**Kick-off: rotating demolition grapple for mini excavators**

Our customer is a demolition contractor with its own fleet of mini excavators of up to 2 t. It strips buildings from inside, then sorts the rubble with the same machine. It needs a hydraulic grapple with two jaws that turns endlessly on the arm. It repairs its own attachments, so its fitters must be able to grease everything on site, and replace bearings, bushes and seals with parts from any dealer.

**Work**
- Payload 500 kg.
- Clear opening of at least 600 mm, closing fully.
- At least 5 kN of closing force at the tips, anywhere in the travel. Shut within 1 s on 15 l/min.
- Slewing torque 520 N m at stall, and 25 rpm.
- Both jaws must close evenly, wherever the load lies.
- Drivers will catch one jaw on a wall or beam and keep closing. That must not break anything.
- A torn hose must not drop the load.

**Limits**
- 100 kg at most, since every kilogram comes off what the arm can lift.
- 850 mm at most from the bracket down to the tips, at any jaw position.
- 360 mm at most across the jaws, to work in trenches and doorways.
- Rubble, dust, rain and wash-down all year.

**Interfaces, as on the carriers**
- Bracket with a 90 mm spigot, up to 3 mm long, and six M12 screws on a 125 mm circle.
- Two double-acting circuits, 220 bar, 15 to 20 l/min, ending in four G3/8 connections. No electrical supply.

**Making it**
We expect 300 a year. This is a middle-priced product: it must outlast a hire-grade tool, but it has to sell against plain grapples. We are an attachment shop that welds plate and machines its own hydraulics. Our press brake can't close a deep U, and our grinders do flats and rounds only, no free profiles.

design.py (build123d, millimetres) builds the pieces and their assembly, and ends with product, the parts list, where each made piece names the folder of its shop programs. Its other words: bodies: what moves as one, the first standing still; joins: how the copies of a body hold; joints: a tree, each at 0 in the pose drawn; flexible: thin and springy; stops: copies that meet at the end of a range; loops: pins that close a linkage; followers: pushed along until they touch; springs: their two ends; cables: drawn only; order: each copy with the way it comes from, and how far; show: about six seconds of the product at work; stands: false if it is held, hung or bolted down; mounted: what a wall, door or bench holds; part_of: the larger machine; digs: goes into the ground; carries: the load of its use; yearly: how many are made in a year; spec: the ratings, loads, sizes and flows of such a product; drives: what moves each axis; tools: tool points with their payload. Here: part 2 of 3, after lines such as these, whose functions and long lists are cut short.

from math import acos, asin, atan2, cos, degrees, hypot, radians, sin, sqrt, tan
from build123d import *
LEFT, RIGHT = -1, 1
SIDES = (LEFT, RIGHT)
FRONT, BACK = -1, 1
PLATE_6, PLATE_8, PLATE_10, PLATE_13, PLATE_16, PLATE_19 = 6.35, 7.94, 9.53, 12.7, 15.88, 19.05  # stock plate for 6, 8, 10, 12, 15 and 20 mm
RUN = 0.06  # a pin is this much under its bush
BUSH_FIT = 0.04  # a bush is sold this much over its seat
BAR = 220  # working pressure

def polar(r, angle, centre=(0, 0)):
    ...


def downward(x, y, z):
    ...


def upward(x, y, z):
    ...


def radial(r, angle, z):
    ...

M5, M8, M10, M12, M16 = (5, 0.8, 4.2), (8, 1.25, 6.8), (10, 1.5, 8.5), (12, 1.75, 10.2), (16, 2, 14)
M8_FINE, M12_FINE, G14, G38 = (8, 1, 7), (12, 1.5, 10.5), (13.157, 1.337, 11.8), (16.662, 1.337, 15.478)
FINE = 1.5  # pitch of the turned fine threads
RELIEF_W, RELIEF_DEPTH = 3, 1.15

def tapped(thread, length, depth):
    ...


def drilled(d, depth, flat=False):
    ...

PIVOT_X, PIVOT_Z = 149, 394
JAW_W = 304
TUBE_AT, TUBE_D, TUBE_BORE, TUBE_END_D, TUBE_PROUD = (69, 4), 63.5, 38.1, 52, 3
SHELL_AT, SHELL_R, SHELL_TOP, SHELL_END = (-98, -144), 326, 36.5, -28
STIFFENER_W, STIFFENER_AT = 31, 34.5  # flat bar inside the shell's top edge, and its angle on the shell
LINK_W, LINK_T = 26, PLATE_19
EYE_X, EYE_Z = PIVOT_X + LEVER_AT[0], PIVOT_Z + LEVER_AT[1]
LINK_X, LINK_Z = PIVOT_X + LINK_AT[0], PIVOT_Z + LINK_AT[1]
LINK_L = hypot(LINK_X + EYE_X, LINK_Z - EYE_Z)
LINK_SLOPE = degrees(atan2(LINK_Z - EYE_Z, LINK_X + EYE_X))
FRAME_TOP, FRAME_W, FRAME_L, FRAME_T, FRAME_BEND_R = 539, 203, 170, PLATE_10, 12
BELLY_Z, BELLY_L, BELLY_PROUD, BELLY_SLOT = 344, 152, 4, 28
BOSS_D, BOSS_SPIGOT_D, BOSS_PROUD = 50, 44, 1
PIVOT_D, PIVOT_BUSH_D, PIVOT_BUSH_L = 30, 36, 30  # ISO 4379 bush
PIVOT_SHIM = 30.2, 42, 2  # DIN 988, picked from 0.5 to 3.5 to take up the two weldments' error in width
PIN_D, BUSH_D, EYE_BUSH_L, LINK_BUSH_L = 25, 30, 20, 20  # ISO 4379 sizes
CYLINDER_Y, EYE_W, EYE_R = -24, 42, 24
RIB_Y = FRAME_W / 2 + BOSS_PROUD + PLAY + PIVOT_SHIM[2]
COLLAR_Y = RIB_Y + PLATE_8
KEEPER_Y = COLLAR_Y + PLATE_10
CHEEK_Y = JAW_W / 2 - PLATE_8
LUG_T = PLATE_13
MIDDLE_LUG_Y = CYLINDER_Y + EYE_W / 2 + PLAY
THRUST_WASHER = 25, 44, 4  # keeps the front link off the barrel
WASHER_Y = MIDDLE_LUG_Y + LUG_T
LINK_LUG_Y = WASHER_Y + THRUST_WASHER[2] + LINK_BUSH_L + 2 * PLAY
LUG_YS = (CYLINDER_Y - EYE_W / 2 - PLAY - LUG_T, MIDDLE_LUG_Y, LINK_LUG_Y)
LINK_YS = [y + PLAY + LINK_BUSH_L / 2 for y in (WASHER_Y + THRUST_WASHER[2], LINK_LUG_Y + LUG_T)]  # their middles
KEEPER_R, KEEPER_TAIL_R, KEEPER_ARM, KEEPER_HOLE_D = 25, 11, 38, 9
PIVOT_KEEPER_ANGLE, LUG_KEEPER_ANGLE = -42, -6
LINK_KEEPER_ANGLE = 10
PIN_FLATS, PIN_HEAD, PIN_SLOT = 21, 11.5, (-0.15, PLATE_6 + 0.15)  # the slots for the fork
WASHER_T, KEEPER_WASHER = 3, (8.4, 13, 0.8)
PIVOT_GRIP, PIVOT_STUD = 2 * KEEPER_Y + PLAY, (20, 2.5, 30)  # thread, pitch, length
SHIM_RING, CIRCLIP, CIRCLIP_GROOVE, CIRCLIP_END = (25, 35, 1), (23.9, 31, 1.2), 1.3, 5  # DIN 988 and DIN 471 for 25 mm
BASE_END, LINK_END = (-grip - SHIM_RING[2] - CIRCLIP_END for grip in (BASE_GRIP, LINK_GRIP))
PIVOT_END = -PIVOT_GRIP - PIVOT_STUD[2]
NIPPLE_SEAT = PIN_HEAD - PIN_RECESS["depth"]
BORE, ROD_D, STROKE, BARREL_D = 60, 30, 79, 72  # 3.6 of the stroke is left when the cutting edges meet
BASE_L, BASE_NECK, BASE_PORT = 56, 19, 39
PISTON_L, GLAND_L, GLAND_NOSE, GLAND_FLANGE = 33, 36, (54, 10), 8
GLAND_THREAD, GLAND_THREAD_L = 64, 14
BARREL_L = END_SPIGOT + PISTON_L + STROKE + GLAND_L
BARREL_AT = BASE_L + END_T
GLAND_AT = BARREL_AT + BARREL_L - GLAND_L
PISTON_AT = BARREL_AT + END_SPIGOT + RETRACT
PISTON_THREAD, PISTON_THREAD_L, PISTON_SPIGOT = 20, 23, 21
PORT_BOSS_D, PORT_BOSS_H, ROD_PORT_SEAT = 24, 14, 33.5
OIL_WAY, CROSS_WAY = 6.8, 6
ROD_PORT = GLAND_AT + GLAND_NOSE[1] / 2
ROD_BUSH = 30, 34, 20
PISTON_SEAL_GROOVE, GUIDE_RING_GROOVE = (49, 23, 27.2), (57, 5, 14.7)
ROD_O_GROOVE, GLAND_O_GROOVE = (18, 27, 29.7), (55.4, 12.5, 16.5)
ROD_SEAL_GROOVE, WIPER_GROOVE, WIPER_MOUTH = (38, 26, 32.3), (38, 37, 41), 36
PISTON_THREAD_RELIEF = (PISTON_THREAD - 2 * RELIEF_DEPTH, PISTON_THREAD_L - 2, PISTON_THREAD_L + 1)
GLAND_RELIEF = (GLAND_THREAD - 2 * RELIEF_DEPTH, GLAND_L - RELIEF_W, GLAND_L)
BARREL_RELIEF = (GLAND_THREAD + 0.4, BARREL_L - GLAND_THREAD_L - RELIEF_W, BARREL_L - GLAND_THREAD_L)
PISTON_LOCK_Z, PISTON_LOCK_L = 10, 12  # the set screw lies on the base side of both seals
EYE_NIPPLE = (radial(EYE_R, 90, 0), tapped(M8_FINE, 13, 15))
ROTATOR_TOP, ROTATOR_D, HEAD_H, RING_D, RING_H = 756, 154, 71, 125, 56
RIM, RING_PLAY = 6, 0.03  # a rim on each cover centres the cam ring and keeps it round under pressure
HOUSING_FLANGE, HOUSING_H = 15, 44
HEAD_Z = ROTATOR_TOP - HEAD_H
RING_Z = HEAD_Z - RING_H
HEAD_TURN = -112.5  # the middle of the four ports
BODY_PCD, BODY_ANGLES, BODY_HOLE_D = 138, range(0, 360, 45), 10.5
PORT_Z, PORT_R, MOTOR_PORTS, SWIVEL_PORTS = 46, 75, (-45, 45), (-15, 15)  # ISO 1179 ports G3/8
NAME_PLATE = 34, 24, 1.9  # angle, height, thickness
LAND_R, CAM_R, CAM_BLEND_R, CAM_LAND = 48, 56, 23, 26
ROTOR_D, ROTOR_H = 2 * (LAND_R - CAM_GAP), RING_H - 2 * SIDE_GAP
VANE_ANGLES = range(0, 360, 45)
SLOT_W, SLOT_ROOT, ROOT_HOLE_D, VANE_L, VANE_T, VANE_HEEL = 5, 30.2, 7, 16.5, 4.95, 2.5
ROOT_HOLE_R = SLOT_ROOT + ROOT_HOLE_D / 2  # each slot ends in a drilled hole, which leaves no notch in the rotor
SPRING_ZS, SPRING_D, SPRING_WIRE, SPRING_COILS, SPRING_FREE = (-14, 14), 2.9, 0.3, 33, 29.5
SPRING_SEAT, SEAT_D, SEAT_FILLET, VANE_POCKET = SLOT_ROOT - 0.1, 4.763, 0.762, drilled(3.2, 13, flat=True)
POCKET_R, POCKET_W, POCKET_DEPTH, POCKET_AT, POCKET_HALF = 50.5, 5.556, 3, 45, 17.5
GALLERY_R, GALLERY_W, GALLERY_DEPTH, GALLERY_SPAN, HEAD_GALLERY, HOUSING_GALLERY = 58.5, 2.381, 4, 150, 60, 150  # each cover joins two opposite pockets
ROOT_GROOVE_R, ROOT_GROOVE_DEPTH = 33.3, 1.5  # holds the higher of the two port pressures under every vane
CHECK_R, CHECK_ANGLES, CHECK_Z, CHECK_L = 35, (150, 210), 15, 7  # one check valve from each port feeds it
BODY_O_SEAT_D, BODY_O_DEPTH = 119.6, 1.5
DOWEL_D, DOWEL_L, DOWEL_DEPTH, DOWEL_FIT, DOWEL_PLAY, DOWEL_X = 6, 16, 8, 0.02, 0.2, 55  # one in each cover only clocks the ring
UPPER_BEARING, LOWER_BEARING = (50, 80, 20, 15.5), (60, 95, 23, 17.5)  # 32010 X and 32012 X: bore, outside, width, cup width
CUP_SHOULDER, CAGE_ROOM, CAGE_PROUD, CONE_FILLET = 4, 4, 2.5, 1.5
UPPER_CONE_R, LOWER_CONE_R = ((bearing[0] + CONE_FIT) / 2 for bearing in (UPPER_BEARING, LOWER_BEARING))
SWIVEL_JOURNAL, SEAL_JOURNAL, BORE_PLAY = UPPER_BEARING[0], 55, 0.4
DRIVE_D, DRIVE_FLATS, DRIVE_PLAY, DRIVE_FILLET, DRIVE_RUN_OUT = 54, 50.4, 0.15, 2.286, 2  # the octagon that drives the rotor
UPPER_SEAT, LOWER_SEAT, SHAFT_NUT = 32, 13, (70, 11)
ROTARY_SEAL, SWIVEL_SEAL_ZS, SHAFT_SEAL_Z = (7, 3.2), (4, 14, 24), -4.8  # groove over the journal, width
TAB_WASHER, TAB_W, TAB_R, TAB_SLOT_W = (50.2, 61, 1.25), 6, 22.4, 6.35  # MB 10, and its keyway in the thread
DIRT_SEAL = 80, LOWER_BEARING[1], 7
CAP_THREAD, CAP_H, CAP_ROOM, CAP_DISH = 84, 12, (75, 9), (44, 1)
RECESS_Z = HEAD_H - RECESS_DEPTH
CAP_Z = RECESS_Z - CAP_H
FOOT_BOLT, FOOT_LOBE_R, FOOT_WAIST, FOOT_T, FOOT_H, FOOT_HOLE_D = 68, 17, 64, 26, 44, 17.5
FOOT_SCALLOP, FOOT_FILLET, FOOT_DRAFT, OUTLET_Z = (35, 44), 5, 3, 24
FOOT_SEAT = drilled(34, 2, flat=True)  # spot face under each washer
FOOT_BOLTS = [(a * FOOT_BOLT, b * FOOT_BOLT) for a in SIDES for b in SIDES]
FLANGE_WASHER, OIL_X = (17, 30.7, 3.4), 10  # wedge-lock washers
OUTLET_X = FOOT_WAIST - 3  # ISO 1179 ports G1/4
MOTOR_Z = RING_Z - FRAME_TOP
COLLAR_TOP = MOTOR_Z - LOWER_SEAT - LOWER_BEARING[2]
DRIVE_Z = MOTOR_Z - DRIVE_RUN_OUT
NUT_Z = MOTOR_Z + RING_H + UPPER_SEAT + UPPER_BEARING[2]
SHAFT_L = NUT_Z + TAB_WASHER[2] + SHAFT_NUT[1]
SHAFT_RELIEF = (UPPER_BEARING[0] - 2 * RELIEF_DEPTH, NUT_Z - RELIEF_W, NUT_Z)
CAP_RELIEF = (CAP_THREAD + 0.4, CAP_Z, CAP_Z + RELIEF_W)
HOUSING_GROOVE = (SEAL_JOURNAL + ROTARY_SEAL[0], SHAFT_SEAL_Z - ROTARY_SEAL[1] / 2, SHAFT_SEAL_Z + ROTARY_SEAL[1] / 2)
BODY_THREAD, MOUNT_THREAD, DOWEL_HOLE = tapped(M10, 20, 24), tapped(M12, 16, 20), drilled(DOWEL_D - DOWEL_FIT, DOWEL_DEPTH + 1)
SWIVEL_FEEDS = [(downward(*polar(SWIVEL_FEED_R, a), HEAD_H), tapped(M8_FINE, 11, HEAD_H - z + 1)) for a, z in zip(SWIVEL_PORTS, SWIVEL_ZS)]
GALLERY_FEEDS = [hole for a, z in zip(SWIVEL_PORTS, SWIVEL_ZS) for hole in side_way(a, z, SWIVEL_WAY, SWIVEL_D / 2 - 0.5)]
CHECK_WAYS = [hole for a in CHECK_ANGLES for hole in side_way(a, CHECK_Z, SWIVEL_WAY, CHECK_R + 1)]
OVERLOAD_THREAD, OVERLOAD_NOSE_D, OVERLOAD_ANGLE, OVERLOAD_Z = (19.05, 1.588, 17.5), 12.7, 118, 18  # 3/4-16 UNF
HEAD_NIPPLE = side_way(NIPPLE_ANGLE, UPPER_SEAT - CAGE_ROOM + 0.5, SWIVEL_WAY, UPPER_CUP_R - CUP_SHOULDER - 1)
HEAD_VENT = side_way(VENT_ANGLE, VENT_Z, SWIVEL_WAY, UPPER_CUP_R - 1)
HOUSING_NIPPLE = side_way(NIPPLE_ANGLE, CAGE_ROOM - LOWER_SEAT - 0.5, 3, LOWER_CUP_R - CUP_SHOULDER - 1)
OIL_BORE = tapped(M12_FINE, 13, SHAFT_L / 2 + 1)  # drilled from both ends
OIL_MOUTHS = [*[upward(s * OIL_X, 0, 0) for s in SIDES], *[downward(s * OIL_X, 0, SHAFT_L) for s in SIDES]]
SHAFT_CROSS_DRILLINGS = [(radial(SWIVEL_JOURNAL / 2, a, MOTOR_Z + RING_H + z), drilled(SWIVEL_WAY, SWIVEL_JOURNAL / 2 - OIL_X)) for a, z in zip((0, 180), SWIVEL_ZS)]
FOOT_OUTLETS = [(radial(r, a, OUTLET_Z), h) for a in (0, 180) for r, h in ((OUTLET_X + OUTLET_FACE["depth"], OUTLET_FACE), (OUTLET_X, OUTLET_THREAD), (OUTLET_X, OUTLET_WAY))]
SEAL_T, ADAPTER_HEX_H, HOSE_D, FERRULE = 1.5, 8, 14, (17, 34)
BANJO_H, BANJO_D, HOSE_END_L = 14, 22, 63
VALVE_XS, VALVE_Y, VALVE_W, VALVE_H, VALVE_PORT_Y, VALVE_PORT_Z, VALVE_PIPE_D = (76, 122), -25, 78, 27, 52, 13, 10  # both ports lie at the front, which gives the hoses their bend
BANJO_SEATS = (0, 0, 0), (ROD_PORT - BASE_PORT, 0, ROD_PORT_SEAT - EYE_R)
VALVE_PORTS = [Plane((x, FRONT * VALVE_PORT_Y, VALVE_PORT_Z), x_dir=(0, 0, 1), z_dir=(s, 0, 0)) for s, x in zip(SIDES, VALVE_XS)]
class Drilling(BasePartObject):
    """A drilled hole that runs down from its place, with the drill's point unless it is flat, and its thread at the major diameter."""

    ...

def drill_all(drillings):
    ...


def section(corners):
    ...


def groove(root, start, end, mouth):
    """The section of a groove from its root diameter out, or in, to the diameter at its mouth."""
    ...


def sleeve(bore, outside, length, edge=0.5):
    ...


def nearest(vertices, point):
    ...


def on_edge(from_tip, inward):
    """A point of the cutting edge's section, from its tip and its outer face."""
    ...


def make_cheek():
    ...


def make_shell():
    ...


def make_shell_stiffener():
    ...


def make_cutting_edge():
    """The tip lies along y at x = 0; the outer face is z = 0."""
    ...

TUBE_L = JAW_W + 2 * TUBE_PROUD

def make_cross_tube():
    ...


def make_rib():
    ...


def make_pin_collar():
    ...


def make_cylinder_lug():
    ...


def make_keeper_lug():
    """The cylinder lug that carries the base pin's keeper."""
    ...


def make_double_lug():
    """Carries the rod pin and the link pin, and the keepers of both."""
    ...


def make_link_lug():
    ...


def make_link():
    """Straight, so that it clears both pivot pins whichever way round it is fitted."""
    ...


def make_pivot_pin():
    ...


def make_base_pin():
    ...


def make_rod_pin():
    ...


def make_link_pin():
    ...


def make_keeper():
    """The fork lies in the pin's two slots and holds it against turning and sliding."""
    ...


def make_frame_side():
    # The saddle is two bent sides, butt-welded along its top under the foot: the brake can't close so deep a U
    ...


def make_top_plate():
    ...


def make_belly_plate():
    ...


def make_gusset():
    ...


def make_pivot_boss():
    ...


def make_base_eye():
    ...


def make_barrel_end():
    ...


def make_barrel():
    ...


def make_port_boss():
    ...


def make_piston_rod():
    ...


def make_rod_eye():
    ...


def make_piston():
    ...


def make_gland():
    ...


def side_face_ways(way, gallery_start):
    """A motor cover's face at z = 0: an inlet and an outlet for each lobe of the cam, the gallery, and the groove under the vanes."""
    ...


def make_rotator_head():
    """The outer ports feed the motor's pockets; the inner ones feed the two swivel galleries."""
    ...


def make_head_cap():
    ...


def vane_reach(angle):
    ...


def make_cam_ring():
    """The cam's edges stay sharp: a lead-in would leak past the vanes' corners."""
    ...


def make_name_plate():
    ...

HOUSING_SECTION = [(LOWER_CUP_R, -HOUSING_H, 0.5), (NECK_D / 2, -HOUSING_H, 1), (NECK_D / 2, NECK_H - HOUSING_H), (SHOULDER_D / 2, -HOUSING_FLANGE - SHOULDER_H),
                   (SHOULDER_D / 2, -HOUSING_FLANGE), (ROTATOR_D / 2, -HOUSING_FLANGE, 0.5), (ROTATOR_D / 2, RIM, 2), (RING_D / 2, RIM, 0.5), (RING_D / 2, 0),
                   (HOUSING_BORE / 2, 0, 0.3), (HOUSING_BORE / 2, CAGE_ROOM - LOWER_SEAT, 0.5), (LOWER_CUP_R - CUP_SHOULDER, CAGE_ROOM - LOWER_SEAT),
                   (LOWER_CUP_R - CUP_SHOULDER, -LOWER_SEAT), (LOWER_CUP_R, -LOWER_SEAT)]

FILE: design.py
def make_bearing_housing():
    with BuildPart() as housing:
        revolve(section(HOUSING_SECTION))
        revolve(groove(*HOUSING_GROOVE, SEAL_JOURNAL), mode=Mode.SUBTRACT)
        add(side_face_ways(-1, HOUSING_GALLERY), mode=Mode.SUBTRACT)
        with PolarLocations(BODY_PCD / 2, len(BODY_ANGLES)):
            Hole(BODY_HOLE_D / 2)
        drill_all([(downward(DOWEL_X, 0, 0), DOWEL_HOLE), *HOUSING_NIPPLE])
    return housing.part


ROTOR_FLATS = DRIVE_FLATS + DRIVE_PLAY
ROTOR_SECTION = [(SWIVEL_JOURNAL / 2, -ROTOR_H / 2), (ROTOR_D / 2, -ROTOR_H / 2), (ROTOR_D / 2, ROTOR_H / 2), (SWIVEL_JOURNAL / 2, ROTOR_H / 2)]


def spring_dish():
    """A spring's seat in the floor of a slot, with a round corner at its bottom."""
    with BuildPart() as dish:
        Cylinder(SEAT_D / 2, ROOT_HOLE_D / 2, align=(Align.CENTER, Align.CENTER, Align.MIN))
        fillet(dish.edges().sort_by(Axis.Z)[0], SEAT_FILLET)
    return dish.part


def make_rotor():
    """Each slot lies over a flat of the octagon, so that each tooth sits on a corner of the shaft."""
    with BuildPart() as rotor:
        revolve(section(ROTOR_SECTION))
        with BuildSketch():
            RegularPolygon(ROTOR_FLATS / 2, len(VANE_ANGLES), major_radius=False, rotation=180 / len(VANE_ANGLES))
            with PolarLocations(ROOT_HOLE_R, len(VANE_ANGLES)):
                Circle(ROOT_HOLE_D / 2)
                Rectangle(ROTOR_D / 2, SLOT_W, align=(Align.MIN, Align.CENTER))
        extrude(amount=ROTOR_H, both=True, mode=Mode.SUBTRACT)
        with Locations(*[radial(SPRING_SEAT, a, z) for a in VANE_ANGLES for z in SPRING_ZS]):
            add(spring_dish(), mode=Mode.SUBTRACT)
    return rotor.part


VANE_DRILLINGS = [(radial(VANE_L, 180, z), VANE_POCKET) for z in SPRING_ZS]


def vane_outline(stock=0):
    """The round tip touches x = 0. The stock lies on both flanks, and fades toward the tip."""
    r = VANE_T / 2 + stock
    with BuildSketch() as outline:
        with Locations((-r, 0)):
            Circle(r)
            Rectangle(VANE_L - r, 2 * r, align=(Align.MAX, Align.CENTER))
    return outline.sketch


def make_vane():
    """The heel's cut corners let the oil of the covers' grooves under it."""
    with BuildPart() as vane:
        extrude(vane_outline(), ROTOR_H / 2, both=True)
        chamfer(vane.edges().filter_by(Axis.Y).group_by(Axis.X)[0], VANE_HEEL)
        drill_all(VANE_DRILLINGS)
    return vane.part


CREST_VANES = [a for a in VANE_ANGLES if vane_reach(a) == CAM_R]
LAND_VANES = [a for a in VANE_ANGLES if a not in CREST_VANES]


def spring_length(angle):
    return vane_reach(angle) - VANE_L + VANE_POCKET["depth"] - SPRING_SEAT


def make_vane_spring():
    return ring(SPRING_D - 2 * SPRING_WIRE, SPRING_D, spring_length(CREST_VANES[0]))


def make_vane_spring_on_land():
    """The same spring, under a vane that the cam has pushed in."""
    return ring(SPRING_D - 2 * SPRING_WIRE, SPRING_D, spring_length(LAND_VANES[0]))


def foot_outline(inset=0):
    """Four lobes for the bolts, with hollow sides between them."""
    sag = FOOT_BOLT - FOOT_WAIST
    hollow = (FOOT_BOLT**2 + sag**2 - FOOT_LOBE_R**2) / (2 * (FOOT_LOBE_R + sag))
    meet = degrees(asin(FOOT_BOLT / (hollow + FOOT_LOBE_R)))
    lobe = FOOT_LOBE_R - inset
    with BuildSketch() as outline:
        with BuildLine():
            for turn in range(0, 360, 90):
                corner = polar(FOOT_BOLT * sqrt(2), turn + 45)
                CenterArc(polar(FOOT_WAIST + hollow, turn), hollow + inset, turn + 180 - meet, 2 * meet)
                CenterArc(corner, lobe, turn - meet, 90 + 2 * meet)
        make_face()
    return outline.sketch


def foot_forging(under=0):
    """The foot as it leaves the die, with stock under its base."""
    floor = FOOT_T + FOOT_SEAT["depth"]
    with BuildSketch(Plane.XZ) as scallop:
        Polygon((0, floor), (FOOT_SCALLOP[0], floor), (FOOT_SCALLOP[1] + 0.5, FOOT_H + 1), (0, FOOT_H + 1), align=None)
        fillet(nearest(scallop.vertices(), (FOOT_SCALLOP[0], floor)), FOOT_FILLET)
    with BuildPart() as forging:
        loft([Pos(0, 0, z) * foot_outline(z * tan(radians(FOOT_DRAFT))) for z in (-under, FOOT_H)], ruled=True)
        for x, y in FOOT_BOLTS:
            revolve(Pos(x, y) * scallop.sketch, Axis((x, y, 0), (0, 0, 1)), mode=Mode.SUBTRACT)
    return forging.part


LOWER_JOURNALS = [(LOWER_CONE_R, MOTOR_Z - LOWER_SEAT), (SEAL_JOURNAL / 2, MOTOR_Z - LOWER_SEAT + CAGE_ROOM - 0.5), (SEAL_JOURNAL / 2, DRIVE_Z - 1), (DRIVE_D / 2, DRIVE_Z)]
UPPER_JOURNAL = [(DRIVE_D / 2, MOTOR_Z + RING_H - 4), (UPPER_CONE_R, MOTOR_Z + RING_H - 0.5), (UPPER_CONE_R, SHAFT_RELIEF[1])]
SHAFT_SECTION = [(0, FOOT_H), (DIRT_SEAL[0] / 2, FOOT_H), (DIRT_SEAL[0] / 2, COLLAR_TOP, 1), (LOWER_CONE_R, COLLAR_TOP), *LOWER_JOURNALS, *UPPER_JOURNAL,
                 (UPPER_BEARING[0] / 2, NUT_Z), (UPPER_BEARING[0] / 2, SHAFT_L, 1.5), (0, SHAFT_L)]


def drive_flat():
    """One flat of the octagon, which runs out in a radius under the rotor."""
    with BuildSketch(Plane.XZ) as outline:
        with Locations((DRIVE_FLATS / 2, DRIVE_Z)):
            RectangleRounded(DRIVE_D / 4, RING_H + DRIVE_D / 4, DRIVE_FILLET, align=(Align.MIN, Align.MIN))
    with BuildPart() as flat:
        extrude(outline.sketch, DRIVE_D / 2, both=True)
    return flat.part


def make_rotor_shaft():
    """One forging with its foot. From the foot up: collar for the dirt seal, lower bearing, motor seal, octagon, swivel, upper bearing, nut."""
    with BuildPart() as shaft:
        revolve(section(SHAFT_SECTION))
        fillet(shaft.edges().filter_by_position(Axis.Z, COLLAR_TOP, COLLAR_TOP).filter_by(GeomType.CIRCLE).sort_by(SortBy.RADIUS)[0], CONE_FILLET)
        revolve(groove(*SHAFT_RELIEF, DRIVE_D), mode=Mode.SUBTRACT)
        with PolarLocations(0, len(VANE_ANGLES)):
            add(drive_flat(), mode=Mode.SUBTRACT)
        with BuildSketch(Plane.XZ.offset(-TAB_R)), Locations((0, SHAFT_L)):
            SlotCenterToCenter(2 * (SHAFT_L - NUT_Z), TAB_SLOT_W, rotation=90)
        extrude(amount=-SWIVEL_JOURNAL / 2, mode=Mode.SUBTRACT)
        add(foot_forging())
        with Locations(*[(x, y, FOOT_T + FOOT_SEAT["depth"]) for x, y in FOOT_BOLTS]):
            Drilling(**FOOT_SEAT)
            Hole(FOOT_HOLE_D / 2)
        drill_all([(place, OIL_BORE) for place in OIL_MOUTHS] + SHAFT_CROSS_DRILLINGS + FOOT_OUTLETS)
    return shaft.part


# ---------------------------------------------------------------- bought parts

def ring(bore, outside, length):
    with BuildPart() as part:
        revolve(groove(bore, 0, length, outside))
    return part.part


def turned(corners):
    with BuildPart() as part:
        revolve(section(corners))
    return part.part


def bush(bore, seat, length):
    return turned(sleeve(bore, seat + BUSH_FIT, length))


def hexagon(flats, z):
    with BuildSketch(Plane.XY.offset(z)) as sketch:
        RegularPolygon(flats / 2, 6, major_radius=False)
    return sketch.sketch


def o_ring(bore, cord):
    with BuildPart() as part:
        Torus((bore + cord) / 2, cord / 2)
    return part.part


def lip_ring(root, start, end, runs_on, squeeze=0.12):
    width, lip = end - start - 0.2, runs_on + (runs_on - root) * squeeze
    heel = runs_on - (runs_on - root) * 0.25
    return turned([(root / 2, -width / 2), (heel / 2, -width / 2), (lip / 2, -width / 6), (lip / 2, width / 6), (heel / 2, width / 2), (root / 2, width / 2)])


def wiper():
    """Its heel lies in the gland's groove, and its lip stands out through the mouth."""
    root, start, end = WIPER_GROOVE
    heel, r = end - start - 0.2, ROD_D / 2
    return turned([(r + 1, 0), (root / 2, 0), (root / 2, heel), (WIPER_MOUTH / 2 - 0.4, heel), (r + 0.6, heel + 3), (r - 0.7, heel + 3), (r + 1, heel - 1)])


def cap_screw(d, length, head, key):
    with BuildPart() as screw:
        revolve(section([(0, -length), (d / 2, -length, 0.6), (d / 2, 0), (head / 2, 0), (head / 2, d, d / 10), (0, d)]))
        extrude(hexagon(key, d), -0.55 * d, mode=Mode.SUBTRACT)
    return screw.part


def hex_screw(d, length, flats, height):
    with BuildPart() as screw:
        revolve(section([(0, -length), (d / 2, -length, 0.6), (d / 2, 0), (0, 0)]))
        extrude(hexagon(flats, 0), height)
    return screw.part


def set_screw(d, length, key, orifice=0):
    with BuildPart() as screw:
        revolve(section([(orifice / 2, -length), (d / 2, -length, 0.6), (d / 2, 0), (orifice / 2, 0)]))
        extrude(hexagon(key, 0), -0.4 * length, mode=Mode.SUBTRACT)
    return screw.part


def lock_nut(d, flats, height, overall):
    with BuildPart() as nut:
        extrude(hexagon(flats, 0), height)
        revolve(section([(0, height), (0.47 * flats, height), (0.4 * flats, overall), (0, overall)]))
        Hole(d / 2)
    return nut.part


def dowel(d, length):
    return turned([(0, 0), (d / 2, 0, 0.6), (d / 2, length, 0.6), (0, length)])


def raceway(bearing):
    """The cup's bore at its back and at its front."""
    return bearing[1] / 2 - 5.5, bearing[1] / 2 - 2


def bearing_cup(bearing):
    back, front = raceway(bearing)
    return turned([(back, 0), (bearing[1] / 2, 0, 0.8), (bearing[1] / 2, bearing[3], 0.3), (front, bearing[3])])


def bearing_cone(bearing):
    """The inner ring with its rollers, and the cage that stands past the cup's back."""
    back, front = (r - 0.03 for r in raceway(bearing))
    bore, width = bearing[0] / 2, bearing[2]
    return turned([(bore, 0, 0.5), (bore + 4, 0), (bore + 5, -CAGE_PROUD), (back - 1.5, -CAGE_PROUD), (back, 0), (front, bearing[3]), (bore + 9, width - 1), (bore + 9, width), (bore, width, CONE_FILLET + 0.1)])


def shaft_nut():
    with BuildPart() as nut:
        revolve(section([(UPPER_BEARING[0] / 2, 0), (TAB_WASHER[1] / 2, 0), (SHAFT_NUT[0] / 2, 2.5), (SHAFT_NUT[0] / 2, SHAFT_NUT[1]), (UPPER_BEARING[0] / 2, SHAFT_NUT[1])]))
        with PolarLocations(SHAFT_NUT[0] / 2, 4):
            Box(5, 6, 2 * SHAFT_NUT[1], mode=Mode.SUBTRACT)
    return nut.part


def tab_washer():
    # Only the inner tab and the one outer tab that is bent into the nut are drawn
    bore, outside, t = TAB_WASHER
    slot = SHAFT_NUT[0] / 2 - 2.4
    with BuildPart() as washer:
        add(ring(*TAB_WASHER))
        with BuildSketch(Plane.YZ):
            Polygon((TAB_R + 0.1, 0), (bore / 2 + 1, 0), (bore / 2 + 1, t), (TAB_R + 0.1, t), align=None)
        extrude(amount=TAB_W / 2, both=True)
        with BuildSketch(Plane.XZ):
            Polygon((outside / 2 - 1, 0), (slot + t, 0), (slot + t, 6), (slot, 6), (slot, t), (outside / 2 - 1, t), align=None)
        extrude(amount=2.9, both=True)
    return washer.part


def circlip():
    with BuildPart() as clip:
        revolve(groove(CIRCLIP[0], 0, CIRCLIP[2], CIRCLIP[1]), revolution_arc=340)
    return clip.part


def guide_ring():
    root, start, end = GUIDE_RING_GROOVE
    with BuildPart() as band:
        revolve(groove(root, 0, end - start - 0.2, BORE - RUN), revolution_arc=355)
    return band.part


def grease_nipple():
    with BuildPart() as nipple:
        revolve(section([(1, -5.5), (M8[0] / 2, -5.5, 0.5), (M8[0] / 2, 0), (2.4, 0), (2.4, 5.5), (3.25, 7), (3.25, 8), (2, 10), (1, 10)]))
        extrude(hexagon(9, 0), 3)
    return nipple.part


def relief_valve():
    # Its ball and spring are not drawn
    with BuildPart() as valve:
        revolve(section([(0, -5.5), (M8[0] / 2, -5.5, 0.5), (M8[0] / 2, 0), (3.5, 0), (3.5, 7, 1), (0, 7)]))
        extrude(hexagon(10, 0), 4)
    return valve.part


def overload_valve():
    # Its poppets and ways are not drawn
    thread_r, nose_r = OVERLOAD_THREAD[0] / 2, OVERLOAD_NOSE_D / 2 - 0.03
    with BuildPart() as valve:
        revolve(section([(0, -22), (nose_r, -22, 0.5), (nose_r, -11), (thread_r, -11, 0.8), (thread_r, 0), (8, 0), (8, 22, 1), (0, 22)]))
        extrude(hexagon(22, 0), 8)
    return valve.part


STUD_L, NOSE_L = 10.5, 12


def adapter(thread, flats, nose, bore):
    # z = 0 bears on the sealing washer; the 24 degree cone in the nose is drawn as a plain bore
    top = ADAPTER_HEX_H + NOSE_L
    with BuildPart() as fitting:
        revolve(section([(0, -SEAL_T - STUD_L), (thread[0] / 2, -SEAL_T - STUD_L, 1), (thread[0] / 2, 0), (nose / 2, 1), (nose / 2, top, 0.5), (0, top)]))
        extrude(hexagon(flats, 0), ADAPTER_HEX_H)
        Hole(bore / 2)
    return fitting.part


def port_cap():
    with BuildPart() as cap:
        extrude(hexagon(19, 0), 12)
        revolve(section([(0, 12), (8.5, 12), (8.5, 17, 2), (0, 17)]))
        with Locations(upward(0, 0, 0)):
            Drilling(16, NOSE_L - 3, flat=True)
    return cap.part


def ferrule_section(start, end):
    return [(0, start), (5, start), (5, end - FERRULE[1]), (FERRULE[0] / 2, end - FERRULE[1], 1), (FERRULE[0] / 2, end, 0.5), (0, end)]


def hose_end():
    """Swivel nut, insert and crimped ferrule."""
    with BuildPart() as end:
        extrude(hexagon(17, 0), 22)
        revolve(section(ferrule_section(22, HOSE_END_L)))
        drill_all([(upward(0, 0, 0), drilled(14, NOSE_L - 3, flat=True)), (upward(0, 0, 0), drilled(6, HOSE_END_L, flat=True))])
    return end.part


def holding_valve():
    # The block with its cartridge, both pipes and their banjo eyes. The poppets are not drawn, so each way lies open
    length, middle_x = VALVE_XS[1] - VALVE_XS[0], sum(VALVE_XS) / 2
    with BuildPart() as valve:
        with Locations((middle_x, VALVE_Y, 0)):
            Box(length, VALVE_W, VALVE_H, align=(Align.CENTER, Align.CENTER, Align.MIN))
        chamfer(valve.edges().filter_by(Axis.X), 1)
        back = Plane((middle_x, VALVE_Y + VALVE_W / 2, VALVE_H / 2), x_dir=(1, 0, 0), z_dir=(0, BACK, 0))
        extrude(back * hexagon(22, 0), 8)
        extrude(back * hexagon(13, 8), 10)
        for side, face_x, port, (x, y, z) in zip(SIDES, VALVE_XS, VALVE_PORTS, BANJO_SEATS):
            pipe, reach, cross = Plane((face_x, y, z + BANJO_H / 2), x_dir=(0, 1, 0), z_dir=(side, 0, 0)), abs(x - face_x), 0.4 * length
            extrude(pipe * hexagon(14, 0), 9)
            with Locations(pipe):
                Cylinder(VALVE_PIPE_D / 2, reach - BANJO_D / 2 + 2, align=(Align.CENTER, Align.CENTER, Align.MIN))
            add(Pos(x, y, z) * turned(sleeve(G14[0] + 0.1, BANJO_D, BANJO_H)))
            add(Pos(x, y, z + 3) * ring(G14[0], 17, BANJO_H - 6), mode=Mode.SUBTRACT)
            drill_all([(pipe.offset(reach), drilled(CROSS_WAY, reach + cross, flat=True)), (port, tapped(G14, 13, 13)), (port, drilled(CROSS_WAY, cross, flat=True))])
            with Locations((face_x - side * cross, port.origin.Y / 2, VALVE_H / 2 - 2)):
                Box(CROSS_WAY, VALVE_PORT_Y + CROSS_WAY, 16, mode=Mode.SUBTRACT)
    return valve.part


BANJO_BOLT_L = BANJO_H + 2 * SEAL_T + STUD_L


def banjo_bolt():
    with BuildPart() as bolt:
        revolve(section([(0, -BANJO_BOLT_L), (G14[0] / 2, -BANJO_BOLT_L, 1), (G14[0] / 2, 0), (0, 0)]))
        extrude(hexagon(19, 0), 7)
        drill_all([(upward(0, 0, -BANJO_BOLT_L), drilled(7, BANJO_BOLT_L - 5)), (radial(BANJO_D / 2, 0, -SEAL_T - BANJO_H / 2), drilled(6, BANJO_D))])
    return bolt.part


# ---------------------------------------------------------------- places

def on_jaw(side, y, t):
    """For a piece drawn in the right jaw's plane, which fills y to y + t."""
    return Pos(side * PIVOT_X, y + t * (side == RIGHT), PIVOT_Z) * Rot(0, 0, 180 * (side == LEFT)) * Rot(90, 0, 0)


def across(x, y, z, way, angle=0):
    """z of the piece runs along y, to the front or the back; its x leans outboard at the angle."""
    lean = polar(1, angle)
    return Location(Plane((x, y, z), x_dir=(lean[0] * (1 if x > 0 else -1), 0, lean[1]), z_dir=(0, way, 0)))


def in_cylinder(s):
    """z of the piece runs along the cylinder from s, and its x is up."""
    return Location(Plane((s - EYE_X, CYLINDER_Y, EYE_Z), x_dir=(0, 0, 1), z_dir=(1, 0, 0)))


def middle(ring_groove):
    return (ring_groove[1] + ring_groove[2]) / 2


def on_stator(z):
    return Pos(0, 0, z) * Rot(0, 0, HEAD_TURN)


FLIP = Rot(180, 0, 0)
HEAD, HOUSING, FOOT = on_stator(HEAD_Z), on_stator(RING_Z), Pos(0, 0, FRAME_TOP)
ROTOR_MID = RING_Z + RING_H / 2
EDGE = Location(Plane((*on_edge(0, 0), 0), x_dir=(*polar(1, SHELL_END + 90), 0), z_dir=(*polar(-1, SHELL_END), 0)))
STIFFENER = Pos(*SHELL_AT) * Rot(0, 0, STIFFENER_AT) * Pos(SHELL_R - PLATE_6 - 0.02, PLATE_6 / 2) * Rot(90, 0, 0)
PIVOT_PINS = [across(s * PIVOT_X, -KEEPER_Y, PIVOT_Z, FRONT, PIVOT_KEEPER_ANGLE) for s in SIDES]
BASE_PIN = across(-EYE_X, LUG_YS[0], EYE_Z, FRONT, LUG_KEEPER_ANGLE)
ROD_PIN = across(EYE_X, LUG_YS[1] + LUG_T, EYE_Z, BACK, LUG_KEEPER_ANGLE)
LINK_PIN = across(LINK_X, LUG_YS[1], LINK_Z, FRONT, LINK_KEEPER_ANGLE)
KEEPERS = [*PIVOT_PINS, BASE_PIN, ROD_PIN, LINK_PIN]
CLIP_SEATS = [pin * Pos(0, 0, end + CIRCLIP_END) for pin, end in ((BASE_PIN, BASE_END), (LINK_PIN, LINK_END))]
BOSSES = [across(s * PIVOT_X, f * (FRAME_W / 2 + BOSS_PROUD), PIVOT_Z, -f) for s in SIDES for f in (FRONT, BACK)]
LINKS = [Pos(-EYE_X, y + LINK_T / 2, EYE_Z) * Rot(90, 0, 0) * Rot(0, 0, LINK_SLOPE) for y in LINK_YS]
BASE_EYE = Pos(-EYE_X, CYLINDER_Y, EYE_Z) * Rot(90, 0, 0)
ROD_EYE = Pos(EYE_X, CYLINDER_Y, EYE_Z) * Rot(0, 0, 180) * Rot(90, 0, 0)
PORT_BOSSES = [Pos(s - EYE_X, CYLINDER_Y, EYE_Z + up) for s, up in ((BASE_PORT, EYE_R), (ROD_PORT, ROD_PORT_SEAT))]
BANJOS = [place * Pos(0, 0, PORT_BOSS_H + SEAL_T) for place in PORT_BOSSES]
PORTS = [HEAD * Location(radial(PORT_R, a, PORT_Z)) for a in sorted(MOTOR_PORTS + SWIVEL_PORTS)]
OUTLETS = [*[FOOT * Location(radial(OUTLET_X, a, OUTLET_Z)) for a in (180, 0)], *[BANJOS[0] * Location(port) for port in VALVE_PORTS]]  # two on the foot, two on the valve
NUT_SEAT = Pos(0, 0, SEAL_T + ADAPTER_HEX_H + 3)
NIPPLES = [*[pin * place for pin in PIVOT_PINS for place in (Pos(0, 0, NIPPLE_SEAT), Pos(0, 0, PIVOT_END) * FLIP)],
           BASE_EYE * Location(EYE_NIPPLE[0]), ROD_EYE * Location(EYE_NIPPLE[0]), HOUSING * Location(HOUSING_NIPPLE[0][0]), HEAD * Location(HEAD_NIPPLE[0][0]),
           BASE_PIN * Pos(0, 0, BASE_END) * FLIP, LINK_PIN * Pos(0, 0, NIPPLE_SEAT)]
HEAD_PLUGS = [HEAD * Location(place.offset(-0.3)) for place, hole in SWIVEL_FEEDS + GALLERY_FEEDS[::2] + CHECK_WAYS[::2]]
VENT = HEAD * Location(HEAD_VENT[0][0])
OVERLOAD = HEAD * Location(radial(PORT_R, OVERLOAD_ANGLE, OVERLOAD_Z))

if __name__ == "__main__":
    cheek, shell, cutting_edge, cross_tube, rib, pin_collar, cylinder_lug = make_cheek(), make_shell(), make_cutting_edge(), make_cross_tube(), make_rib(), make_pin_collar(), make_cylinder_lug()
    link, pivot_pin, keeper, gusset, pivot_boss, port_boss = make_link(), make_pivot_pin(), make_keeper(), make_gusset(), make_pivot_boss(), make_port_boss()
    frame_side = make_frame_side()
    stiffener, vane, vane_spring, land_spring = make_shell_stiffener(), make_vane(), make_vane_spring(), make_vane_spring_on_land()
    swivel_seal, motor_seal = (lip_ring(d + ROTARY_SEAL[0], 0, ROTARY_SEAL[1], d) for d in (SWIVEL_JOURNAL, SEAL_JOURNAL))
    body_o_ring, pivot_shim, clip_washer, clip = o_ring(120, 2), ring(*PIVOT_SHIM), ring(*SHIM_RING), circlip()
    body_screw, flange_bolt, keeper_screw = cap_screw(10, 80, 16, 8), cap_screw(16, 55, 24, 14), hex_screw(8, 16, 13, 5.3)
    flange_washer, keeper_washer, thrust_washer = ring(*FLANGE_WASHER), ring(*KEEPER_WASHER), ring(*THRUST_WASHER)
    head_plug, shaft_plug, restrictor, check_valve = set_screw(8, 8, 4), set_screw(12, 10, 6), set_screw(8, 8, 4, orifice=1.8), set_screw(8, CHECK_L, 3)
    ring_dowel, washer_20, nut_20 = dowel(DOWEL_D, DOWEL_L), ring(21, 37, WASHER_T), lock_nut(20, 30, 18, 24)
    pivot_bush, eye_bush, link_bush = (bush(*size) for size in ((PIVOT_D, PIVOT_BUSH_D, PIVOT_BUSH_L), (PIN_D, BUSH_D, EYE_BUSH_L), (PIN_D, BUSH_D, LINK_BUSH_L)))
    port_adapter, outlet_adapter, blanking_cap = adapter(G38, 22, 16, 8), adapter(G14, 19, 14, 6), port_cap()
    seal_38, seal_14, straight_end, hollow_bolt, nipple = ring(17, 23, SEAL_T), ring(14, 20, SEAL_T), hose_end(), banjo_bolt(), grease_nipple()
    assembly = Compound(children=[
        HEAD * make_rotator_head(),  # Rotator head-1
        HEAD * Pos(0, 0, CAP_Z) * make_head_cap(),  # Head cap-1
        on_stator(ROTOR_MID) * make_cam_ring(),  # Cam ring-1
        Pos(0, 0, RING_Z + RIM + 2) * Rot(0, 0, -90 - NAME_PLATE[0] / 2) * make_name_plate(),  # Name plate-1
        HOUSING * make_bearing_housing(),  # Bearing housing-1
        *[HOUSING * Pos(*polar(BODY_PCD / 2, a), -HOUSING_FLANGE) * FLIP * body_screw for a in BODY_ANGLES],  # Body screw
        *[on_stator(z) * Pos(DOWEL_X, 0, 0) * ring_dowel for z in (HEAD_Z + DOWEL_DEPTH - DOWEL_L, RING_Z - DOWEL_DEPTH)],  # Ring dowel
        *[Pos(0, 0, z) * body_o_ring for z in (HEAD_Z - BODY_O_DEPTH / 2, RING_Z + BODY_O_DEPTH / 2)],  # Body O-ring
        *[Pos(0, 0, HEAD_Z + z) * swivel_seal for z in SWIVEL_SEAL_ZS],  # Rotary seal
        Pos(0, 0, RING_Z + SHAFT_SEAL_Z) * motor_seal,  # Motor seal-1
        HOUSING * Pos(0, 0, DIRT_SEAL[2] / 2 - HOUSING_H + 0.1) * lip_ring(DIRT_SEAL[1], 0, DIRT_SEAL[2], DIRT_SEAL[0]),  # Dirt seal-1
        HEAD * Pos(0, 0, UPPER_SEAT) * bearing_cup(UPPER_BEARING),  # Upper bearing cup-1
        HEAD * Pos(0, 0, UPPER_SEAT) * bearing_cone(UPPER_BEARING),  # Upper bearing cone-1
        HOUSING * Pos(0, 0, -LOWER_SEAT) * FLIP * bearing_cup(LOWER_BEARING),  # Lower bearing cup-1
        HOUSING * Pos(0, 0, -LOWER_SEAT) * FLIP * bearing_cone(LOWER_BEARING),  # Lower bearing cone-1
        *[place * head_plug for place in HEAD_PLUGS],  # Head plug
        *[HEAD * Location(upward(*polar(POCKET_R, a), POCKET_DEPTH + 0.5)) * restrictor for a in MOTOR_PORTS],  # Restrictor
        *[HEAD * Location(upward(*polar(CHECK_R, a), ROOT_GROOVE_DEPTH + 0.5)) * check_valve for a in CHECK_ANGLES],  # Check valve
        VENT * relief_valve(),  # Relief valve-1
        OVERLOAD * overload_valve(),  # Overload valve-1
        *[place * seal_38 for place in PORTS],  # Port seal
        *[place * Pos(0, 0, SEAL_T) * port_adapter for place in PORTS],  # Port adapter
        *[place * NUT_SEAT * blanking_cap for place in PORTS],  # Port cap
        FOOT * make_rotor_shaft(),  # Rotor shaft-1
        Pos(0, 0, ROTOR_MID) * make_rotor(),  # Rotor-1
        *[Rot(0, 0, a) * Pos(vane_reach(a), 0, ROTOR_MID) * vane for a in CREST_VANES + LAND_VANES],  # Vane
        *[Location(radial(SPRING_SEAT, a, ROTOR_MID + z)) * vane_spring for a in CREST_VANES for z in SPRING_ZS],  # Vane spring
        *[Location(radial(SPRING_SEAT, a, ROTOR_MID + z)) * land_spring for a in LAND_VANES for z in SPRING_ZS],  # Vane spring on land
        *[FOOT * Location(place.offset(-0.3)) * shaft_plug for place in OIL_MOUTHS],  # Shaft plug
        FOOT * Pos(0, 0, NUT_Z) * tab_washer(),  # Tab washer-1
        FOOT * Pos(0, 0, NUT_Z + TAB_WASHER[2]) * shaft_nut(),  # Shaft nut-1
        *[FOOT * Pos(x, y, FOOT_T) * flange_washer for x, y in FOOT_BOLTS],  # Flange washer
        *[FOOT * Pos(x, y, FOOT_T + FLANGE_WASHER[2]) * flange_bolt for x, y in FOOT_BOLTS],  # Flange bolt
        *[place * seal_14 for place in (*OUTLETS, *[b * Pos(0, 0, z) for b in BANJOS for z in (-SEAL_T, BANJO_H)])],  # Line seal
        *[place * Pos(0, 0, SEAL_T) * outlet_adapter for place in OUTLETS],  # Outlet adapter
        *[place * NUT_SEAT * straight_end for place in OUTLETS],  # Hose end
        *[FOOT * Rot(0, 0, turn) * frame_side for turn in (0, 180)],  # Frame side
        FOOT * Pos(0, 0, -FRAME_T - PLATE_16) * make_top_plate(),  # Top plate-1
        Pos(0, 0, BELLY_Z) * make_belly_plate(),  # Belly plate-1
        *[Rot(0, 0, turn) * Location(Plane.YZ) * Pos(FRAME_T - FRAME_W / 2, BELLY_Z + PLATE_8, -PLATE_6 / 2) * gusset for turn in (0, 180)],  # Gusset
        *[place * pivot_boss for place in BOSSES],  # Pivot boss
        *[place * pivot_bush for place in BOSSES],  # Pivot bush
        *[on_jaw(s, -TUBE_L / 2, TUBE_L) * Pos(*TUBE_AT) * cross_tube for s in SIDES],  # Cross tube

        *[on_jaw(s, -CHEEK_Y, 2 * CHEEK_Y) * Pos(*SHELL_AT) * Rot(0, 0, SHELL_END) * shell for s in SIDES],  # Shell
        *[on_jaw(s, 0, 0) * STIFFENER * stiffener for s in SIDES],  # Shell stiffener
        *[on_jaw(s, 0, 0) * EDGE * cutting_edge for s in SIDES],  # Cutting edge
        *[on_jaw(s, y, PLATE_8) * cheek for s in SIDES for y in (-JAW_W / 2, CHEEK_Y)],  # Cheek
        *[on_jaw(s, y, PLATE_8) * rib for s in SIDES for y in (-COLLAR_Y, RIB_Y)],  # Rib
        *[on_jaw(s, y, PLATE_10) * pin_collar for s in SIDES for y in (-KEEPER_Y, COLLAR_Y)],  # Pin collar
        on_jaw(LEFT, LUG_YS[0], LUG_T) * make_keeper_lug(),  # Keeper lug-1
        *[on_jaw(s, y, LUG_T) * cylinder_lug for s, ys in ((LEFT, LUG_YS[1:]), (RIGHT, LUG_YS[:1])) for y in ys],  # Cylinder lug
        on_jaw(RIGHT, MIDDLE_LUG_Y, LUG_T) * make_double_lug(),  # Double lug-1
        on_jaw(RIGHT, LINK_LUG_Y, LUG_T) * make_link_lug(),  # Link lug-1
        *[across(s * PIVOT_X, f * RIB_Y, PIVOT_Z, -f) * pivot_shim for s in SIDES for f in (FRONT, BACK)],  # Pivot shim
        *[place * pivot_pin for place in PIVOT_PINS],  # Pivot pin
        *[place * Pos(0, 0, -PIVOT_GRIP) * FLIP * washer_20 for place in PIVOT_PINS],  # Pivot washer
        *[place * Pos(0, 0, -PIVOT_GRIP - WASHER_T) * FLIP * nut_20 for place in PIVOT_PINS],  # Pivot nut
        BASE_PIN * make_base_pin(),  # Base pin-1
        ROD_PIN * make_rod_pin(),  # Rod pin-1
        LINK_PIN * make_link_pin(),  # Link pin-1
        *[across(x, WASHER_Y, z, BACK) * thrust_washer for x, z in ((-EYE_X, EYE_Z), (LINK_X, LINK_Z))],  # Thrust washer
        *[place * clip_washer for place in CLIP_SEATS],  # Link pin washer
        *[place * Pos(0, 0, -CIRCLIP_GROOVE) * clip for place in CLIP_SEATS],  # Circlip
        *[place * keeper for place in KEEPERS],  # Keeper
        *[place * Pos(KEEPER_ARM, 0, PLATE_6) * keeper_washer for place in KEEPERS],  # Keeper washer
        *[place * Pos(KEEPER_ARM, 0, PLATE_6 + KEEPER_WASHER[2]) * keeper_screw for place in KEEPERS],  # Keeper screw
        *[place * link for place in LINKS],  # Link
        *[place * Pos(x, 0, (LINK_T - LINK_BUSH_L) / 2) * link_bush for place in LINKS for x in (0, LINK_L)],  # Link bush
        BASE_EYE * make_base_eye(),  # Base eye-1
        in_cylinder(BASE_L) * make_barrel_end(),  # Barrel end-1
        in_cylinder(BARREL_AT) * make_barrel(),  # Barrel-1
        *[place * port_boss for place in PORT_BOSSES],  # Port boss
        in_cylinder(GLAND_AT) * make_gland(),  # Gland-1
        in_cylinder(GLAND_AT) * bush(*ROD_BUSH),  # Rod bush-1
        in_cylinder(GLAND_AT + middle(GLAND_O_GROOVE)) * o_ring(55, 3),  # Gland O-ring-1
        in_cylinder(GLAND_AT + middle(ROD_SEAL_GROOVE)) * lip_ring(*ROD_SEAL_GROOVE, ROD_D),  # Rod seal-1
        in_cylinder(GLAND_AT + WIPER_GROOVE[1] + 0.1) * wiper(),  # Wiper-1
        in_cylinder(PISTON_AT) * make_piston_rod(),  # Piston rod-1
        ROD_EYE * make_rod_eye(),  # Rod eye-1
        in_cylinder(PISTON_AT) * make_piston(),  # Piston-1
        in_cylinder(PISTON_AT + middle(PISTON_SEAL_GROOVE)) * lip_ring(*PISTON_SEAL_GROOVE, BORE),  # Piston seal-1
        in_cylinder(PISTON_AT + GUIDE_RING_GROOVE[1] + 0.1) * Rot(0, 0, 90) * guide_ring(),  # Guide ring-1
        in_cylinder(PISTON_AT + middle(ROD_O_GROOVE)) * o_ring(18, 2),  # Piston O-ring-1
        in_cylinder(PISTON_AT) * Location(radial(PISTON_THREAD / 2 + PISTON_LOCK_L, 0, PISTON_LOCK_Z)) * set_screw(5, PISTON_LOCK_L, 2.5),  # Piston set screw-1
        *[eye * Pos(0, 0, z) * eye_bush for eye in (BASE_EYE, ROD_EYE) for z in (-EYE_W / 2, EYE_W / 2 - EYE_BUSH_L)],  # Eye bush
        BANJOS[0] * holding_valve(),  # Holding valve-1
        *[place * Pos(0, 0, BANJO_H + SEAL_T) * hollow_bolt for place in BANJOS],  # Banjo bolt
        *[place * nipple for place in NIPPLES],  # Grease nipple
    ])


# ---------------------------------------------------------------- the product

GREY, BLACK, YELLOW_ZINC, ZINC = "#48566a paint", "#17181b paint", "#c2b06e zinc steel", "zinc steel"
S355, IRON, ALLOY, WEAR = "structural steel S355", "ductile iron", "alloy steel 42CrMo4", "wear steel 450 HB"
X, Y, Z = (1, 0, 0), (0, 1, 0), (0, 0, 1)
PUSH = round(BAR / 10 * 3.1416 * BORE**2 / 4, -2)
PAYLOAD_KG = 500
ONE_JAW = 15400  # the most at one tip: when it alone meets a fixed object, the links bring it the other jaw's torque too
TIPS = [[s * (PIVOT_X + on_edge(0, 0)[0]), 0, PIVOT_Z + on_edge(0, 0)[1]] for s in SIDES]
VANE_PLACES = CREST_VANES + LAND_VANES


def made(name, material, finish, **more):
    return {name: {"folder": name.lower().replace(" ", "_"), "material": material, "finish": finish, **more}}


def thread(male, d, pitch, start, end):
    return {"male": male, "d": d, "pitch": pitch, "from": [0, 0, start], "to": [0, 0, end]}


def seal(name, material="rubber NBR"):
    return {"bought": name, "material": material, "finish": "black rubber"}


def plated(name, *threads):
    return {"bought": name, "material": "free-cutting steel 11SMnPb30", "finish": ZINC, "threads": list(threads)}


def hard(name, **more):
    return {"bought": name, "material": "bearing steel 100Cr6", "finish": "steel", **more}


def locking(name):
    return {"bought": name, "material": "steel C45", "finish": ZINC}


def bronze(name):
    return {"bought": name, "material": "phosphor bronze", "finish": "bronze"}


def copies(name, *numbers):
    return [f"{name}-{n}" for n in numbers or (1,)]


def every(name, count):
    return copies(name, *range(1, count + 1))


def one_of(*names):
    return [f"{name}-1" for name in names]


def point(place, x=0, y=0, z=0):
    return [round(v, 3) for v in (place * Pos(x, y, z)).position]


def way(place, x=0, y=0, z=0):
    return [round(v, 5) for v in (place * Pos(x, y, z)).position - place.position]


def put(names, direction=None, travel=60):
    names = [names] if isinstance(names, str) else names
    return {"put": names, "from": list(direction), "travel": travel} if direction else {"put": names}


def against(direction):
    return [-v for v in direction]


def group(name, *steps):
    return {"group": name, "steps": list(steps)}


def jaw_parts(n):
    """The copies of the left (1) or right (2) jaw's weldment."""
    pair = (2 * n - 1, 2 * n)
    lugs = ["Keeper lug-1", *copies("Cylinder lug", 1, 2)] if n == 1 else ["Cylinder lug-3", *one_of("Double lug", "Link lug")]
    return dict(tube=f"Cross tube-{n}", shell=f"Shell-{n}", edge=f"Cutting edge-{n}", bar=f"Shell stiffener-{n}", cheeks=copies("Cheek", *pair), ribs=copies("Rib", *pair), collars=copies("Pin collar", *pair), lugs=lugs)


def jaw_body(n):
    j = jaw_parts(n)
    pinned = [f"{name}-{n}" for name in ("Pivot pin", "Pivot washer", "Pivot nut", "Thrust washer", "Link pin washer", "Circlip")] + copies("Pivot shim", 2 * n - 1, 2 * n) + copies("Grease nipple", 2 * n - 1, 2 * n, 8 + n)
    pinned += [c for name in ("Keeper", "Keeper washer", "Keeper screw") for c in copies(name, *((1, 3) if n == 1 else (2, 4, 5)))]
    return [j["tube"], j["shell"], j["edge"], j["bar"], *j["cheeks"], *j["ribs"], *j["collars"], *j["lugs"], *pinned]


def jaw_welds(n):
    """MAG fillets, with a throat of 8 on both sides of the lugs; wear steel is preheated, and the cutting edge is butt-welded to the shell."""
    j = jaw_parts(n)
    pairs = [(c, j["tube"]) for c in j["lugs"] + j["ribs"] + j["cheeks"]] + [(c, j["shell"]) for c in j["ribs"] + j["cheeks"] + [j["edge"], j["bar"]]]
    return [[*pair, "weld"] for pair in pairs + [(c, j["edge"]) for c in j["cheeks"]] + list(zip(j["collars"], j["ribs"])) + [(j["bar"], c) for c in j["ribs"]]]


def lever_group(n):
    """The lugs are welded to the cross tube first, and are bored in line and tapped while no rib stands in the tools' way."""
    j = jaw_parts(n)
    return group(f"lever {n}", put(j["tube"]), put(j["lugs"][1], Y, 180), put(j["lugs"][0], against(Y), 140), put(j["lugs"][2], Y, 140))


def jaw_group(n, side):
    j, outboard = jaw_parts(n), (side, 0, 0)
    ends = list(zip((against(Y), Y), j["ribs"], j["collars"], j["cheeks"]))
    return group(f"jaw {n}", put(f"@lever {n}"),
                 *[put(c, end, 70) for end, rib, collar, cheek in ends for c in (rib, collar)],
                 put(j["shell"], outboard, 80), {"put": [j["bar"]], "path": [[-12 * side, 0, 0], [0, 0, 80]]}, put(j["edge"], against(Z), 60), *[put(cheek, end, 30) for end, rib, collar, cheek in ends])


def keeper_steps(n):
    """The fork slides into the pin's slots, and its screw follows."""
    place = KEEPERS[n - 1]
    away = (0, 0, 120) if n in (3, 4) else (0, 0, -120)
    return [{"put": copies("Keeper", n), "path": [way(place, x=16.5 if n <= 2 else 12.5), way(place, z=PIN_HEAD + 1.5), away]}, put(copies("Keeper washer", n), way(place, z=1), 10), put(copies("Keeper screw", n), way(place, z=1), 20)]


def pivot_steps(n):
    return [put(copies("Pivot shim", 2 * n - 1, 2 * n), against(Z), 70), put(copies("Pivot pin", n), against(Y), 300), *keeper_steps(n), put(copies("Pivot washer", n), Y, 40), put(copies("Pivot nut", n), Y, 40),
            put(copies("Grease nipple", 2 * n - 1), against(Y), 30), put(copies("Grease nipple", 2 * n), Y, 30)]


def clip_steps(n, away):
    return [{"put": copies(name, n), "path": [[0, 7, 0], away]} for name in ("Link pin washer", "Circlip")]


def fitting_steps(*numbers):
    return [put(f"{name}-{n}", way(OUTLETS[n - 1], z=1), 30) for n in numbers for name in ("Line seal", "Outlet adapter")]


def springs_of(k):
    name, first = ("Vane spring", 2 * k) if k < len(CREST_VANES) else ("Vane spring on land", 2 * (k - len(CREST_VANES)))
    return copies(name, first + 1, first + 2)


def outward(angle):
    return (*polar(1, angle), 0)


def hose(outlet, bends, port):
    start = ["frame", point(outlet * NUT_SEAT, z=HOSE_END_L), way(outlet, z=1)]
    end = ["barrel", point(port * NUT_SEAT, z=HOSE_END_L), way(port, z=-1)]
    return {"d": HOSE_D, "finish": "black rubber", "through": [start, *[["frame", list(at), list(heading)] for at, heading in bends], end]}


product = {
    "name": "Hydraulic rotating demolition grapple",
    "yearly": 300,
    "part_of": "mini excavator",
    "stands": False,
    "mounted": ["Rotator head-1"],
    # The grab hangs on the arm, and its tips scoop 25 mm below the ground as they shut.
    "digs": [*every("Cutting edge", 2), *every("Cheek", 4), *every("Shell", 2)],
    "pieces": {
        **made("Rotator head", IRON, BLACK, threads=[thread(False, CAP_THREAD, FINE, CAP_RELIEF[2], RECESS_Z)]),
        **made("Head cap", "steel C45", ZINC, threads=[thread(True, CAP_THREAD, FINE, RELIEF_W, CAP_H)]),
        **made("Cam ring", ALLOY, BLACK),  # the track is ground, but no wheel here follows its crests or the vanes' tips: those are lapped
        **made("Name plate", "aluminium 5052-H32", BLACK),
        **made("Bearing housing", IRON, BLACK),
        **made("Rotor shaft", ALLOY, BLACK),
        **made("Rotor", ALLOY, "steel"),
        **made("Vane", "tool steel O1", "steel"),
        **made("Vane spring", "spring steel", "steel"),
        **made("Vane spring on land", "spring steel", "steel"),
        **{name: entry for piece in ("Top plate", "Belly plate", "Gusset", "Pivot boss", "Cross tube", "Shell", "Shell stiffener", "Pin collar")
           for name, entry in made(piece, S355, GREY).items()},
        **made("Frame side", S355, GREY),
        **{name: entry for piece in ("Cutting edge", "Cheek", "Rib", "Cylinder lug", "Keeper lug", "Double lug", "Link lug", "Link") for name, entry in made(piece, WEAR, GREY).items()},
        **{name: entry for piece in ("Pivot pin", "Base pin", "Rod pin", "Link pin") for name, entry in made(piece, ALLOY, YELLOW_ZINC).items()},
        **made("Keeper", S355, YELLOW_ZINC),
        **{name: entry for piece in ("Base eye", "Barrel end", "Port boss", "Rod eye") for name, entry in made(piece, S355, BLACK).items()},
        **made("Barrel", S355, BLACK, threads=[thread(False, GLAND_THREAD, FINE, BARREL_RELIEF[2], BARREL_L)]),
        **made("Gland", IRON, "blackened steel", threads=[thread(True, GLAND_THREAD, FINE, GLAND_L - GLAND_THREAD_L, GLAND_RELIEF[1])]),
        **made("Piston", "steel C45", "steel", threads=[thread(False, PISTON_THREAD, FINE, 0, PISTON_THREAD_L)]),
        **made("Piston rod", "steel C45", "chrome", threads=[thread(True, PISTON_THREAD, FINE, 1, PISTON_THREAD_RELIEF[1])]),
        "Upper bearing cup": hard("taper roller bearing 32010 X, 50 x 80 x 20", grams=125),
        "Upper bearing cone": hard("taper roller bearing 32010 X, 50 x 80 x 20", grams=245),
        "Lower bearing cup": hard("taper roller bearing 32012 X, 60 x 95 x 23", grams=195),
        "Lower bearing cone": hard("taper roller bearing 32012 X, 60 x 95 x 23", grams=395),
        "Shaft nut": {"bought": "shaft nut DIN 981 KM 10, M50x1.5", "material": "steel C45", "finish": ZINC, "threads": [thread(False, UPPER_BEARING[0], FINE, 0, SHAFT_NUT[1])]},
        "Tab washer": {"bought": "tab washer DIN 5406 MB 10", "material": "steel DC01", "finish": "steel"},
        "Pivot shim": {"bought": "shim washer DIN 988 30x42x2", "material": "steel DC01", "finish": ZINC},
        "Link pin washer": {"bought": "shim washer DIN 988 25x35x1", "material": "steel DC01", "finish": ZINC},
        "Circlip": {"bought": "circlip DIN 471 25x1.2", "material": "spring steel", "finish": "blackened steel", "flexible": True},
        "Ring dowel": {"bought": "ISO2338 6x16"},
        "Body screw": {"bought": "ISO4762 M10x80", "finish": "blackened steel"},  # grade 12.9
        "Flange bolt": {"bought": "ISO4762 M16x55", "finish": ZINC},  # grade 10.9
        "Flange washer": locking("wedge-lock washer pair M16, 17x30.7x3.4"),
        "Keeper screw": {"bought": "ISO4017 M8x16", "finish": ZINC},
        "Keeper washer": locking("ribbed safety washer M8, 8.4x13x0.8"),
        "Pivot washer": {"bought": "ISO7089 M20", "finish": ZINC},
        "Thrust washer": {"bought": "ISO7089 M24", "finish": ZINC},
        "Pivot nut": {"bought": "ISO7040 M20", "finish": ZINC},
        "Piston set screw": {"bought": "ISO4026 M5x12"},
        # The plugs seal on a 1:16 taper, which is drawn parallel
        "Head plug": {**plated("sealing plug DIN 906 M8x1, hexagon socket, coated thread", thread(True, *M8_FINE[:2], 0, -8)), "finish": "blackened steel"},
        "Shaft plug": plated("sealing plug DIN 906 M12x1.5, hexagon socket, coated thread", thread(True, *M12_FINE[:2], 0, -10)),
        "Check valve": plated("screw-in check valve M8x1, 500 bar, opens toward its head", thread(True, *M8_FINE[:2], 0, -CHECK_L)),  # its ball and way are not drawn
        "Relief valve": plated("grease relief valve M8x1, opens at 0.5 bar", thread(True, *M8_FINE[:2], 0, -5.5)),
        "Overload valve": plated("bidirectional relief cartridge 3/4-16 UNF, set at 230 bar, 20 l/min", thread(True, *OVERLOAD_THREAD[:2], 0, -11)),
        "Restrictor": plated("orifice plug M8x8, 1.8 mm, hexagon socket, coated thread", thread(True, *M8[:2], 0, -8)),
        "Grease nipple": plated("grease nipple DIN 71412 A M8x1", thread(True, *M8_FINE[:2], 0, -5.5)),
        "Port adapter": plated("straight adapter G3/8 to M16x1.5, 24 degree cone, 315 bar", thread(True, *G38[:2], -SEAL_T, -SEAL_T - STUD_L), thread(True, 16, FINE, ADAPTER_HEX_H, ADAPTER_HEX_H + NOSE_L)),
        "Port cap": plated("blanking cap M16x1.5", thread(False, 16, FINE, 0, NOSE_L - 3)),
        "Outlet adapter": plated("straight adapter G1/4 to M14x1.5, 24 degree cone, 315 bar", thread(True, *G14[:2], -SEAL_T, -SEAL_T - STUD_L), thread(True, 14, FINE, ADAPTER_HEX_H, ADAPTER_HEX_H + NOSE_L)),
        "Hose end": plated("crimped hose end DN6, DKOL 24 degree cone with O-ring, swivel nut M14x1.5", thread(False, 14, FINE, 0, NOSE_L - 3)),
        "Holding valve": plated("double load-holding valve G1/4, pilot-opened, relief at 280 bar, 25 l/min, with two banjo pipes",
                                *[{**thread(False, *G14[:2], 0, 0), "from": point(Location(port)), "to": point(Location(port), z=-13)} for port in VALVE_PORTS]),
        "Banjo bolt": plated("banjo bolt G1/4", thread(True, *G14[:2], STUD_L - BANJO_BOLT_L, -BANJO_BOLT_L)),
        "Port seal": {"bought": "sealing washer DIN 7603 A 17x23x1.5", "material": "copper", "finish": "copper"},
        "Line seal": {"bought": "sealing washer DIN 7603 A 14x20x1.5", "material": "copper", "finish": "copper"},
        "Body O-ring": seal("ORING 120x2"),
        "Gland O-ring": seal("ORING 55x3 NBR 90 Shore"),
        "Piston O-ring": seal("ORING 18x2"),
        "Rotary seal": seal("rotary swivel seal 50x57x3.2, 300 bar"),
